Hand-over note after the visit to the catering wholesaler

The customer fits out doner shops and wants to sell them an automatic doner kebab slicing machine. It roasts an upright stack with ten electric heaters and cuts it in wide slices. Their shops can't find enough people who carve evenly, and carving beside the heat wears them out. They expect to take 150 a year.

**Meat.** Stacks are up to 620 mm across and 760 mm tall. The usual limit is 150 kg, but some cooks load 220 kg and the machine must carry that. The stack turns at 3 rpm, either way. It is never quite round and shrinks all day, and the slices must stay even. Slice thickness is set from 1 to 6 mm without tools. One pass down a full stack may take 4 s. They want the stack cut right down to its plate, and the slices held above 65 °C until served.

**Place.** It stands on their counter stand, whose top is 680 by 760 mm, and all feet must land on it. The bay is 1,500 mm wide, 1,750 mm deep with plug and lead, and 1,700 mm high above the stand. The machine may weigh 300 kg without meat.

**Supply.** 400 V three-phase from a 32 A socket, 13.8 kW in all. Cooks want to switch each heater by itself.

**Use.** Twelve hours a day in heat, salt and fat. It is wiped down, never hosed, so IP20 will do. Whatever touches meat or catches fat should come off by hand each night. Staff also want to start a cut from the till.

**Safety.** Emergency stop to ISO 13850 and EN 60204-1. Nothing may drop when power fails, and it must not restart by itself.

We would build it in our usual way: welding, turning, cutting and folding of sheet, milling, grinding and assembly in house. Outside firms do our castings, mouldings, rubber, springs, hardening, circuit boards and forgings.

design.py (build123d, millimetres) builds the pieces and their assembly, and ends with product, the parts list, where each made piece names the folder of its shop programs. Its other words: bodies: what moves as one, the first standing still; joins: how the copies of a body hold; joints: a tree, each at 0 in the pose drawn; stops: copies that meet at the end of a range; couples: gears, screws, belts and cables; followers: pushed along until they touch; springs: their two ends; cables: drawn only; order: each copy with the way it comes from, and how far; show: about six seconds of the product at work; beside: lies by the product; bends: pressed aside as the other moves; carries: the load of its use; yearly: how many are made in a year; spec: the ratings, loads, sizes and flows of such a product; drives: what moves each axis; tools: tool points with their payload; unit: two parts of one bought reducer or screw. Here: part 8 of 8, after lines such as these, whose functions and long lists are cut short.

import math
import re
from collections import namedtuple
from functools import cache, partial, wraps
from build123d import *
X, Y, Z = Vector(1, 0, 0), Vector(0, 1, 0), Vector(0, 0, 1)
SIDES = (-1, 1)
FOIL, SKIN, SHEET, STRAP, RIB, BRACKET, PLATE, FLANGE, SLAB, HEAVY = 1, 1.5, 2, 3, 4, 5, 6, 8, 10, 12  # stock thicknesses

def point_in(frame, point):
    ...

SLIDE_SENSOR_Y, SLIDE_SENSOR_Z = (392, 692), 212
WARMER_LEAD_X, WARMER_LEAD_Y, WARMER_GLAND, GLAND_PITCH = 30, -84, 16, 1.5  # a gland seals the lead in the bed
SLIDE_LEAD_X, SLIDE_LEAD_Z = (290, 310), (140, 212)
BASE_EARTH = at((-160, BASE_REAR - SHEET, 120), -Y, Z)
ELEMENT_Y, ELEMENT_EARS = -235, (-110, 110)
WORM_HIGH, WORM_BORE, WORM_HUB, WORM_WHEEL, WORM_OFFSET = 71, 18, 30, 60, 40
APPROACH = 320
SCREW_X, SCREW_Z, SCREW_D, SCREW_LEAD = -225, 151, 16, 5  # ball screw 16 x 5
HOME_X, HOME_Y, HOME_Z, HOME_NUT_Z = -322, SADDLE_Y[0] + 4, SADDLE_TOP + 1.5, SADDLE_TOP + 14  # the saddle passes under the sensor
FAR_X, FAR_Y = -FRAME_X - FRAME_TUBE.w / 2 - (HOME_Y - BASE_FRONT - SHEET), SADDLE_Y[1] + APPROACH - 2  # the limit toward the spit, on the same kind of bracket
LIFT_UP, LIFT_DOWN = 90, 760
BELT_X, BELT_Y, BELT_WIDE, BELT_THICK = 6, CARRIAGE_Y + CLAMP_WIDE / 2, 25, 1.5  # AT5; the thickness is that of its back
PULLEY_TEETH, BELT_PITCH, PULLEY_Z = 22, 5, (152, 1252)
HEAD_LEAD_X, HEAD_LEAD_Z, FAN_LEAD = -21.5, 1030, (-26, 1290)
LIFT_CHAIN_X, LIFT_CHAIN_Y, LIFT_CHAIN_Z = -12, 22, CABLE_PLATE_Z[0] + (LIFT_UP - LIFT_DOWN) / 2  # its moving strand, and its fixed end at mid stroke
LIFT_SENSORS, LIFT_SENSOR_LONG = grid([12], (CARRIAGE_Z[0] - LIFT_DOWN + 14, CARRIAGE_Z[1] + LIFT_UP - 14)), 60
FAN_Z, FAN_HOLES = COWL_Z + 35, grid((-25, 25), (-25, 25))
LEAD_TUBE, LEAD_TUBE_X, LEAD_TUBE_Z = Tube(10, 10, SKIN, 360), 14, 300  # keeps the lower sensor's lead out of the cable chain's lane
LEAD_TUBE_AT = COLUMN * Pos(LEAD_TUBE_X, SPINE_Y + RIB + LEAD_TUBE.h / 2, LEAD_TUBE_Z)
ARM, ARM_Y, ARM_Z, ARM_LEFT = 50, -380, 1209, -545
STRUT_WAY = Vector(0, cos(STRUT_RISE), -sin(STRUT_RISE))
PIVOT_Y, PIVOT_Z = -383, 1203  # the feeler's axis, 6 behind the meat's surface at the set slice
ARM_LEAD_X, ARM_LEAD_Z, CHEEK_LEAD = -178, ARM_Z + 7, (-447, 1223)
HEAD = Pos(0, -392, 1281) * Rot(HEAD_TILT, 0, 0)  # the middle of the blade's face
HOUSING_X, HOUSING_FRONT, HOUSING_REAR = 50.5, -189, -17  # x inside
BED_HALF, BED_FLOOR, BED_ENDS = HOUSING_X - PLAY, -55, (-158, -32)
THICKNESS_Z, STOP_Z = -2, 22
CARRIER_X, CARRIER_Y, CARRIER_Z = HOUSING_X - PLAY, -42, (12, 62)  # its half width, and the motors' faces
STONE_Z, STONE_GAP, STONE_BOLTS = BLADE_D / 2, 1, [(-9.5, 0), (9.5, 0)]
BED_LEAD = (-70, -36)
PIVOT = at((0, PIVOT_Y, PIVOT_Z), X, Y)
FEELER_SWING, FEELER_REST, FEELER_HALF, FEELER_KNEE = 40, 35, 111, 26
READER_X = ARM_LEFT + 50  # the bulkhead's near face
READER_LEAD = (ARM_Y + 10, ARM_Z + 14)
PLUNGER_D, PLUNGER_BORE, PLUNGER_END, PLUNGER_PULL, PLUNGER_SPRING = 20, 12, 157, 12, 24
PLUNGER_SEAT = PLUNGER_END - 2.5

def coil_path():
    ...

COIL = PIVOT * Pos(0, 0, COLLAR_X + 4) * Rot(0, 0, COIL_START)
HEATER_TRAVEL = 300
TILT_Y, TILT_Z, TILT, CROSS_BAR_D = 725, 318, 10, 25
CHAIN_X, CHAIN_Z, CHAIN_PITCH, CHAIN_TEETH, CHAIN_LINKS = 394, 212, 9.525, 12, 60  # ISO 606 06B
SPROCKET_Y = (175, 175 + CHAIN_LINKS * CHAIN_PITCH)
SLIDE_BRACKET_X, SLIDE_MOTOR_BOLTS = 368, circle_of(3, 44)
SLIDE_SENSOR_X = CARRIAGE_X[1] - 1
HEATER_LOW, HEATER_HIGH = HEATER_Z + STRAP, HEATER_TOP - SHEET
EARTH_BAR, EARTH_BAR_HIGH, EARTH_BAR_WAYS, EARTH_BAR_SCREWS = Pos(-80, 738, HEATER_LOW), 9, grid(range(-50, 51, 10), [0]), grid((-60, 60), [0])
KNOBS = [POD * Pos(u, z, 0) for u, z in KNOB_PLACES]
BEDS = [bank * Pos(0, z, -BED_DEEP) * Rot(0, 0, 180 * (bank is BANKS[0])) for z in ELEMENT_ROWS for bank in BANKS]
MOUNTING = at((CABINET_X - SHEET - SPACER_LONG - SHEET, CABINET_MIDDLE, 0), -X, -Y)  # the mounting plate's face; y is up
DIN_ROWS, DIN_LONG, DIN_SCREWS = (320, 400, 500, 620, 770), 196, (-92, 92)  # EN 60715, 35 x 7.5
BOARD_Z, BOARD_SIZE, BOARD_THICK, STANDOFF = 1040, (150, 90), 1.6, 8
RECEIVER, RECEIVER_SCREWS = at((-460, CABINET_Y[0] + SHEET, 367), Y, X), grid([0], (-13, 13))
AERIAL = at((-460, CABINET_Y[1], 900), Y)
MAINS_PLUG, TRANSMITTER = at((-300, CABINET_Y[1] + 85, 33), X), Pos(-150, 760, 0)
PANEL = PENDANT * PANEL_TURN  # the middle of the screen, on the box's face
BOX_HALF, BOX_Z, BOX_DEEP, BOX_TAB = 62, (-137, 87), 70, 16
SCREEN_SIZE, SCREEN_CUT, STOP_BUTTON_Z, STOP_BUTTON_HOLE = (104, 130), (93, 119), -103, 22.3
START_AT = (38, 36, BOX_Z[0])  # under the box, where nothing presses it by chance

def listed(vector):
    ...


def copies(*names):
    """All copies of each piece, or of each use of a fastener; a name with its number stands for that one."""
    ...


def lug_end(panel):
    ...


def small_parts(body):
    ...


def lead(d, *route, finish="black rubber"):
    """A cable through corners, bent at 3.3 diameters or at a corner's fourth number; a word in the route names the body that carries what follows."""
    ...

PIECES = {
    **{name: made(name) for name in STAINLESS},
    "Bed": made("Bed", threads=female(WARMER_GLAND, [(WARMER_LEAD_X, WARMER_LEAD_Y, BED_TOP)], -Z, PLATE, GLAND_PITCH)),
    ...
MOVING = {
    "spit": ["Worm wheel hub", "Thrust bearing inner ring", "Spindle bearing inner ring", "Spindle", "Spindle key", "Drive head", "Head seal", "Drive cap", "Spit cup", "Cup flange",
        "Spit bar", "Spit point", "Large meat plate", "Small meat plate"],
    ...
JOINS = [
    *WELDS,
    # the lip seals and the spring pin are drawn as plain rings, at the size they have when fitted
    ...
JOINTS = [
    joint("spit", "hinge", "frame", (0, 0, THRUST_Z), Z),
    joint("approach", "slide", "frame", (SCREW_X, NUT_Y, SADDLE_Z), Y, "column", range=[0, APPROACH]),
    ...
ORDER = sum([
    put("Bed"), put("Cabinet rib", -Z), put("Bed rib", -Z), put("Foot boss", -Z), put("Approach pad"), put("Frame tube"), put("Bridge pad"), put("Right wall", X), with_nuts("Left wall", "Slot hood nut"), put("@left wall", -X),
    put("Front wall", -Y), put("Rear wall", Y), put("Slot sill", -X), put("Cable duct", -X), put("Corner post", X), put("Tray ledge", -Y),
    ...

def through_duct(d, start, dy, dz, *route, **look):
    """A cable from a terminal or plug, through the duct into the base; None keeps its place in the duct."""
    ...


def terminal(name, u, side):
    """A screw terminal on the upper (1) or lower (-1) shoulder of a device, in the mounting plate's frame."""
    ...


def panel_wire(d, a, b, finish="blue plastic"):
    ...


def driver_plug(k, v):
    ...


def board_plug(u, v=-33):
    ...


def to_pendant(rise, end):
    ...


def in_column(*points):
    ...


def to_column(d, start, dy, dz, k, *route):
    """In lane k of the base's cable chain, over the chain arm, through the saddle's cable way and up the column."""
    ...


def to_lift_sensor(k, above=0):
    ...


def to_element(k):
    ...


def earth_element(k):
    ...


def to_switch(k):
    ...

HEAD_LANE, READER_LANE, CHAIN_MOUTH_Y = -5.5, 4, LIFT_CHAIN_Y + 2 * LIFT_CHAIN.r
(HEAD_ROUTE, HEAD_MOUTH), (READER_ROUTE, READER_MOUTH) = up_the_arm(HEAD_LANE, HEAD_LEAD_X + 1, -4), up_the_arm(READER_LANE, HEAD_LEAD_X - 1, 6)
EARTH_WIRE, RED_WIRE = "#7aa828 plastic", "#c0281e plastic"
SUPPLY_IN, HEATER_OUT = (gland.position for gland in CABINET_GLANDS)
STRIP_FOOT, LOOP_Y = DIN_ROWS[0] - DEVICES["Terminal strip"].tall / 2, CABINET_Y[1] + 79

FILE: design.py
# Supply rails
#   400 V, 3 phases, 32 A: plug, 5 x 6 mm2 lead, isolator; C32 breaker, 32 A heater contactor, silicone heater trunk (6 x 4 mm2), ceramic block;
#       from there a silicone lead of its own (2 x 1.5 mm2) to each of ten switches (4/3/3 on the phases),
#       and a glass-braided pair (nickel-plated copper, 1.5 mm2, 350 C) on to its element of 5.7 A
#   230 V, 6 A, 30 mA: warmer breaker; the warmer (1.7 A) through the warmer relay
#   230 V, 10 A: control breaker, mains filter, both power supplies
#   48 V, 20 A (26 A for 3 s): motor supply, motion contactor, four drivers, and the brake chopper for what the sinking arm gives back.
#       The drives take 12 A with all at their rated output and 22 A with all at their peak
#   24 V, 5 A: control supply, stop relay, controller board, touchscreen, sensors, fans, brake, slide motor, sharpener
# Loads and inputs; the currents are those in the motors' phases
#   spit stepper 4.2 A: spit driver, 4 x 0.75 mm2                     approach stepper 4 A and encoder: approach driver, hybrid cable
#   lift servo 5.5 A (16 A peak): lift driver, screened 4 x 1.5 and 2 x 0.5 mm2; its encoder: a screened cable of its own; both have plugs at both ends
#   lift brake 0.3 A, set by springs: the lift driver's own brake output, fed by the stop relay; it is open only while that driver has 48 V, is enabled and holds the arm
#   blade motor 3.5 A (10 A peak) and Hall sensors: blade driver, screened head cable with plugs; sharpener 0.5 A: board output Q4, two cores of that cable
#   each driver has a six-core lead to the board, with ENABLE and READY; the board also reads the 48 V rail, and stops blade and axes when one of these is missing
#   slide motor 1.5 A: board relays K1 and K2, slide cable; two limit sensors each for slide, approach and lift: board inputs 1 to 6
#   column signal cable, 7 screened cores to the column's terminal block: 24 V, 0 V, two lift sensors, the feeler's signal and its return, earth
#   feeler's angle sensor: the board's analogue input; fans 0.2 A: straight on 24 V; touchscreen: RS-485 and 24 V; hand transmitter: aerial, receiver, board
#   warmer relay: board output Q3, switched from the touchscreen
#   element relay: behind the heater contactor, on the trunk's sixth core to one element's switch; board output Q5 opens it while blade, lift or approach runs
#   stop button: both channels to the stop relay, which drops both contactors, the brake's supply and the board's outputs
#   start button: two more cores of the stop cable, in series with both contactors' mirror contacts, to the stop relay's monitored reset;
#       after a stop or a mains failure, heaters and drives stay off until it is pressed and let go (ISO 13850, EN 60204-1)
#   earth: a stud of its own on base, mounting plate, cabinet door, column, heater and heater back, and the third core of the warmer's lead;
#       each element's sheath has a glass-braided 1.5 mm2 wire of its own to the heater's earth bar, so that a fault in it trips the C32 breaker
#   the terminal strip takes the 14 mains cores, the signal strip the 30 cores of sensors, slide, pendant and fan; the motors' cables go straight to their drivers
# Each line is one sheathed cable with all its cores. Those in the cable chains and the heater's loop have their length for the whole travel, and are drawn as they lie at rest
CABLES = [
    lead(16, MAINS_PLUG.position, (SUPPLY_IN.X, MAINS_PLUG.position.Y, 33), (SUPPLY_IN.X, MAINS_PLUG.position.Y, SUPPLY_IN.Z), (SUPPLY_IN.X, 745, SUPPLY_IN.Z), (-394, 745, 260), (-394, 745, STRIP_FOOT)),
    lead(14, (-394, 685, STRIP_FOOT), (HEATER_OUT.X, 685, HEATER_OUT.Z), (HEATER_OUT.X, LOOP_Y, HEATER_OUT.Z), (HEATER_OUT.X, LOOP_Y, 820),
         "heater", (-190, LOOP_Y, 820), (-190, LOOP_Y, 392), (-190, 684, 392), (-40, 712, 392), (60, 715, 372)),
    to_column(8, driver_plug(2, -15), 11, 3, 0, *in_column((25, 103.7, 1100), (BELT_X, 98, 1160), (BELT_X, 98, PULLEY_Z[1] - 42))),
    to_column(6, driver_plug(2, 5), 0, 3, 1, *in_column((25, 112.3, 1100), (BELT_X, 111, 1160), (BELT_X, 111, PULLEY_Z[1] - 42))),
    to_column(7, terminal("Signal strip", -20, -1), 11, 14, 2, *in_column((30, 80, 610), (-52, 46, 670), (-52, 46, 760))),
    to_column(7, driver_plug(3, -10), -11, 3, 3, *in_column((34, CHAIN_MOUTH_Y, 640), (34, CHAIN_MOUTH_Y, 740), (LIFT_CHAIN_X + HEAD_LANE, CHAIN_MOUTH_Y, 740)), *HEAD_ROUTE,
              HEAD_MOUTH - STRUT_WAY * 38, (ARM_LEAD_X - 11, ARM_Y - 8, ARM_LEAD_Z), (ARM_LEAD_X + 26, *CHEEK_LEAD), "carrier", point_in(HEAD, (-30, *BED_LEAD)), point_in(HEAD, (-30, CARRIER_Y - 65, -26))),
    through_duct(6, driver_plug(0, -10), -11, 14, (WORM_OFFSET, None, None), (WORM_OFFSET, 260, None), (WORM_OFFSET, 220, 110), (WORM_OFFSET, 158, 110)),
    through_duct(6, driver_plug(1, -10), 0, -27, (SCREW_X - 28.5, None, None)),
    through_duct(4, terminal("Signal strip", 40, -1), -11, -19, (HOME_X, None, None), (HOME_X, HOME_Y, None), (HOME_X, HOME_Y, HOME_Z + 32)),
    through_duct(4, terminal("Signal strip", 25, -1), 0, -8, (FAR_X, None, None), (FAR_X, FAR_Y, None), (FAR_X, FAR_Y, HOME_Z + 32)),
    through_duct(4, terminal("Terminal strip", 30, -1), 11, -8, (BASE_EARTH.position.X, None, None), lug_end("Rear wall") + Z * 22, lug_end("Rear wall"), finish=EARTH_WIRE),
    through_duct(6, terminal("Terminal strip", 50, -1), 0, 14, (62, None, None), (62, WARMER_LEAD_Y, None), (WARMER_LEAD_X, WARMER_LEAD_Y, 140), (WARMER_LEAD_X, WARMER_LEAD_Y, 38), (WARMER_LEAD_X, ELEMENT_Y + 90, 38)),
    through_duct(6, terminal("Signal strip", 0, -1), 11, 25, (270, None, None), (270, 511, 170), (270, 511, 110), (312, 511, 110)),
    through_duct(6, terminal("Signal strip", 55, -1), 0, 25, (245, None, None), *to_pendant(4, (0, 32, -50))),
    through_duct(5, terminal("Signal strip", 72, -1), -11, 25, (235, None, None), *to_pendant(-4, (0, 41, STOP_BUTTON_Z))),
    lead(3, *[point_in(PANEL, p) for p in ((6, 41, STOP_BUTTON_Z), (6, 58, STOP_BUTTON_Z), (*START_AT[:2], BOX_Z[0] + 62), (*START_AT[:2], BOX_Z[0] + 32))]),
    lead(6, (312, 511, 140), (SLIDE_LEAD_X[0], 511, 140), (SLIDE_LEAD_X[0], 690, 140), (SLIDE_LEAD_X[0], SPROCKET_Y[1], 200), (SLIDE_BRACKET_X - 40, SPROCKET_Y[1], 200)),
    *[lead(4, (318, 511 + 5 * s, 153), (SLIDE_LEAD_X[1], 511 + 5 * s, SLIDE_SENSOR_Z), (SLIDE_LEAD_X[1], y, SLIDE_SENSOR_Z), (SLIDE_SENSOR_X - 50, y, SLIDE_SENSOR_Z)) for s, y in zip(SIDES, SLIDE_SENSOR_Y)],
    # the lower lift sensor's lead crosses the cable chain's lane above the fixed end, where the bend never comes
    lead(4, "column", *in_column((-42, 44, 760), (-42, 44, 720), (LEAD_TUBE_X, 75, 720)), *[point_in(LEAD_TUBE_AT, (0, 0, z)) for z in (LEAD_TUBE.length + 25, -15)], *in_column(*to_lift_sensor(0, 40))),
    lead(4, "column", *in_column((-42, 44, 840), (-42, 44, LIFT_SENSORS[1][1]), *to_lift_sensor(1)[1:])),
    lead(3, "column", *in_column((-54, 46, 840), (-54, 46, FAN_LEAD[1]), (FAN_LEAD[0], 20, FAN_LEAD[1]), (FAN_LEAD[0], -112, FAN_LEAD[1]), (FAN_LEAD[0], -112, FAN_Z + 30))),
    lead(4, "column", *in_column((-44, 61, 760), (-44, 61, 695), (LIFT_CHAIN_X + READER_LANE, CHAIN_MOUTH_Y, 695)), *READER_ROUTE,
         READER_MOUTH - X * 6 - STRUT_WAY * 16 + Z * 5, (READER_X + 12, *READER_LEAD), (READER_X - 16, *READER_LEAD), (READER_X - 18, PIVOT_Y + 5, PIVOT_Z + 7)),
    lead(3, "carrier", *[point_in(HEAD, p) for p in ((-36, -113, -12), (-36, -113, 30), (0, -113, STONE_Z), (0, CARRIER_Y - 42, STONE_Z))]),
    *[to_switch(k) for k in range(len(KNOBS))],
    *[to_element(k) for k in range(len(BEDS))],
    *[earth_element(k) for k in range(len(BEDS))],
    lead(4, "heater", (75, 724, HEATER_LOW + 22), (75, 724, 405), *[point_in(EARTH_BAR, (*EARTH_BAR_WAYS[-1], z)) for z in (405 - HEATER_LOW, EARTH_BAR_HIGH - 3)], finish=EARTH_WIRE),
    lead(4, "heater", (60, 724, 366), lug_end("Heater floor") + X * 12, lug_end("Heater floor"), finish=EARTH_WIRE),
    lead(4, "heater", (100, 724, HEATER_LOW + 22), (100, 724, 420), lug_end("Heater back") + X * 16, lug_end("Heater back"), finish=EARTH_WIRE),
    lead(3, "column", *in_column((-44, 41, 840), (-44, 41, 852), (30, 41, 852)), lug_end("Spine") - Z * 15, lug_end("Spine"), finish=EARTH_WIRE),
    panel_wire(4, terminal("Terminal strip", 0, -1), point_in(MOUNTING.inverse(), lug_end("Mounting plate")) + X * 2, EARTH_WIRE),
    lead(4, *[point_in(MOUNTING, p) for p in (terminal("Terminal strip", -30, -1), (-30, STRIP_FOOT + 8, 160))], lug_end("Cabinet door") - Y * 16, lug_end("Cabinet door"), finish=EARTH_WIRE),
    *[panel_wire(5, terminal(*a), terminal(*b), "black plastic") for a, b in (
        (("Terminal strip", -45, 1), ("Isolator", 0, -1)), (("Isolator", 0, 1), ("Heater breaker", 0, 1)), (("Heater breaker", 0, -1), ("Heater contactor", 0, 1)), (("Heater contactor", 0, -1), ("Terminal strip", 15, 1)),
        (("Heater contactor", 8, -1), ("Element relay", 4, -1)), (("Element relay", -4, -1), ("Terminal strip", 25, 1)))],
    *[panel_wire(4, terminal(*a), terminal(*b)) for a, b in (
        (("Isolator", 18, 1), ("Warmer breaker", 0, 1)), (("Warmer breaker", 4, -1), ("Terminal strip", 35, 1)), (("Warmer breaker", -4, -1), ("Warmer relay", 4, -1)), (("Warmer relay", -4, -1), ("Terminal strip", 50, 1)),
        (("Isolator", -18, 1), ("Control breaker", 0, 1)), (("Control breaker", 0, -1), ("Mains filter", 0, -1)), (("Mains filter", -10, 1), ("Motor supply", 25, -1)), (("Mains filter", 10, 1), ("Control supply", 10, -1)),
        (("Control supply", -10, -1), ("Stop relay", 0, 1)), (("Stop relay", -5, -1), ("Motion contactor", 0, -1)), (("Stop relay", 5, 1), ("Heater contactor", 14, 1)),
        (("Stop relay", 5, -1), ("Signal strip", 72, 1)), (("Control supply", 10, 1), ("Signal strip", -60, 1)))],
    *[panel_wire(3, terminal(*a), terminal(*b)) for a, b in (  # the reset loop
        (("Stop relay", 9, -1), ("Signal strip", 80, 1)), (("Signal strip", 64, 1), ("Heater contactor", -16, -1)), (("Heater contactor", -16, 1), ("Motion contactor", -18, 1)), (("Motion contactor", -20, -1), ("Stop relay", -9, -1)))],
    *[panel_wire(5, terminal(*a), terminal(*b), RED_WIRE) for a, b in ((("Motor supply", -20, -1), ("Motion contactor", 0, 1)), (("Motion contactor", 16, -1), ("Brake chopper", 0, -1)))],
    *[panel_wire(4, terminal("Motion contactor", 6 * k - 15, -1), driver_plug(k, -30), RED_WIRE) for k in range(4)],
    panel_wire(3, terminal("Motion contactor", 10, -1), board_plug(-68, -20), RED_WIRE), panel_wire(4, terminal("Stop relay", -9, 1), driver_plug(2, 18)),
    *[panel_wire(4, driver_plug(k, 30), board_plug(24 * k - 36), "grey plastic") for k in range(4)],
    panel_wire(4, terminal("Control supply", -10, 1), board_plug(-68, 6)), panel_wire(4, terminal("Stop relay", -5, 1), board_plug(-68, -6)),
    *[panel_wire(5, board_plug(68, v), terminal("Signal strip", u, 1), "grey plastic") for u, v in ((40, -12), (55, 30))],
    panel_wire(4, board_plug(0, 33), terminal("Signal strip", 0, 1), "grey plastic"), panel_wire(3, board_plug(68, 22), terminal("Warmer relay", 0, 1), "grey plastic"),
    panel_wire(3, board_plug(68, 2), terminal("Element relay", 0, 1), "grey plastic"),
    panel_wire(3, board_plug(68, 15), driver_plug(3, 10), "grey plastic"),
    lead(3, *[point_in(MOUNTING, p) for p in (terminal("Signal strip", -40, -1), (-40, DIN_ROWS[1] - 17, 176), (-10, 260, 176))]),
    lead(4, point_in(RECEIVER, (10, -28, 7)), point_in(RECEIVER, (10, -720, 7)), point_in(MOUNTING, (-24, BOARD_Z + 47, 76)), point_in(MOUNTING, board_plug(-24, 33))),
    lead(3, *[point_in(AERIAL, (0, 0, z)) for z in (-10, -21)], (-470, 795, 845), point_in(RECEIVER, (-10, -478, 7)), point_in(RECEIVER, (-10, -28, 7))),
]

product = {
    "name": "Doner slicing robot, ten electric heaters, wide cut",
    "yearly": 150,
    "pieces": PIECES,
    "bodies": {"frame": ["Bed-1"], **{body: copies(*names, *small_parts(body)) for body, names in MOVING.items()},
               **{f"knob {k}": [f"Switch spindle-{k}", f"Heater knob-{k}"] for k in range(1, len(KNOBS) + 1)}},
    "joins": JOINS,
    "joints": JOINTS,
    "stops": [{"joint": name, "at": value, "between": list(pair)} for name, value, *pair in (
        ("approach", 0, "Saddle-1", "Approach buffer-1"), ("approach", APPROACH, "Saddle-1", "Approach buffer-2"), ("lift", -LIFT_DOWN, "Carriage plate-1", "Lift stop-1"), ("lift", LIFT_UP, "Carriage plate-1", "Lift stop-2"),
        ("heater slide", -HEATER_TRAVEL, "Comb plate-1", "Slide stop-1"), ("heater slide", 0, "Slide bush-2", "Slide buffer-1"), ("heater tilt", TILT, "Tilt quadrant-1", "Quadrant bolt-1"),
        ("feeler", 0, "Feeler bar-1", "Feeler stop screw-1"), ("feeler", -FEELER_SWING, "Feeler bar-1", "Feeler stop screw-2"), ("sharpener", STONE_GAP, "Sharpening stone-1", "Blade-1"))],
    "couples": [
        {"follows": "ball screw", "drive": "approach", "ratio": -360 / SCREW_LEAD, "between": ["Ball screw-1", "Ball nut-1"], "unit": True},
        {"follows": "lift pulley", "drive": "lift", "ratio": -360 / (PULLEY_TEETH * BELT_PITCH), "between": ["Lift pulley-1", "Belt clamp-1"], "belt": "Lift belt-1"},
        {"follows": "idler pulley", "drive": "lift pulley", "between": ["Idler pulley-1", "Lift pulley-1"], "belt": "Lift belt-1"},
        {"follows": "drive sprocket", "drive": "heater slide", "ratio": -360 / (CHAIN_TEETH * CHAIN_PITCH), "between": ["Drive sprocket-1", "Chain clamp-1"], "belt": "Chain-1"},
        {"follows": "idler sprocket", "drive": "drive sprocket", "between": ["Idler sprocket-1", "Drive sprocket-1"], "belt": "Chain-1"},
    ],
    "followers": [{"joint": "thickness", "between": ["Housing front-1", "Thickness screw-1"], "toward": -1}, {"joint": "heater tilt", "between": ["Heater floor-1", "Jack screw-1"], "toward": -1}],
    "bends": [["Apron seal-1", "Motor carrier-1"], *[["Slot brush-1", copy] for copy in copies("Saddle", "Lower cable cover", "Upper cable cover")]],
    "springs": [
        {"copy": "Thickness spring-1", "from": ["head", listed(point_in(HEAD, (0, HOUSING_FRONT + SHEET, THICKNESS_Z)))], "to": ["cradle", listed(point_in(HEAD, (0, BED_ENDS[0], THICKNESS_Z)))]},
        {"copy": "Plunger spring-1", "from": ["plunger", listed(point_in(PIVOT, (0, 0, PLUNGER_SEAT - PLUNGER_SPRING)))], "to": ["arm", listed(point_in(PIVOT, (0, 0, PLUNGER_SEAT)))]},
        {"copy": "Feeler spring-1", "from": ["feeler", listed(point_in(COIL, coil_path() @ 0))], "to": ["arm", listed(point_in(COIL, coil_path() @ 1))]},
    ],
    "drives": [
        # at 3 rpm the spit's stepper runs at 150 rpm and gives 1.4 of its 1.9 N m; through the 50:1 worm, at 0.48 efficiency, that is 34 N m running and 45 at stall
        {"joint": "spit", "by": ["Spit gearmotor-1", "Worm wheel hub-1"], "rated": 30, "peak": 45, "speed": 18},
        {"joint": "approach", "by": ["Approach motor-1", "Approach motor shaft-1"], "rated": 300, "peak": 900, "speed": 100},
        {"joint": "lift", "by": ["Lift gearmotor-1", "Lift gearmotor shaft-1"], "rated": 300, "peak": 900, "speed": 300, "brake": True},
        {"joint": "blade", "by": ["Blade motor-1", "Blade motor shaft-1"], "rated": 0.4, "peak": 1.1, "speed": 18000},
        {"joint": "sharpener", "by": ["Sharpener motor-1", "Sharpener shaft-1"], "rated": 8, "peak": 15, "speed": 10},
        {"joint": "heater slide", "by": ["Slide gearmotor-1", "Slide gearmotor shaft-1"], "rated": 230, "peak": 600, "speed": 15},
    ],
    "tools": [{"on": "Blade-1", "at": listed(HEAD.position), "payload_kg": 2}],  # the blade's centre, and the 20 N with which the head bears on the meat
    "carries": [{"on": ["Small meat plate-1"], "newtons": 2160}],
    "beside": ["Transmitter-1"],
    "cables": CABLES,
    "order": ORDER,
    "show": [
        {"move": {"heater slide": -160, "approach": 80, "spit": 40, "blade": 720}, "seconds": 1.2},
        {"move": {"lift": -700, "approach": 150, "feeler": -FEELER_SWING / 2, "blade": 2880}, "seconds": 2, "steady": True},
        {"move": {"approach": 30, "feeler": 0, "blade": 3600}, "seconds": 0.6},
        {"move": {"lift": 0, "spit": 63, "blade": 5040}, "seconds": 1.4},
        {"move": {"heater slide": 0, "approach": 0, "spit": 180, "blade": 5760, "sharpener": STONE_GAP}, "seconds": 1},
    ],
    "spec": {"size": [1360, 1530, 1460], "grams": 281000, "volts": 400, "watts": 13800, "ip": 20,
             "hot": {copy: degrees for name, degrees in (("Element", 750), ("Element bed", 400), ("Warmer element", 200), ("Heater knob", 45)) for copy in copies(name)}},  # IP and temperatures are estimates
}
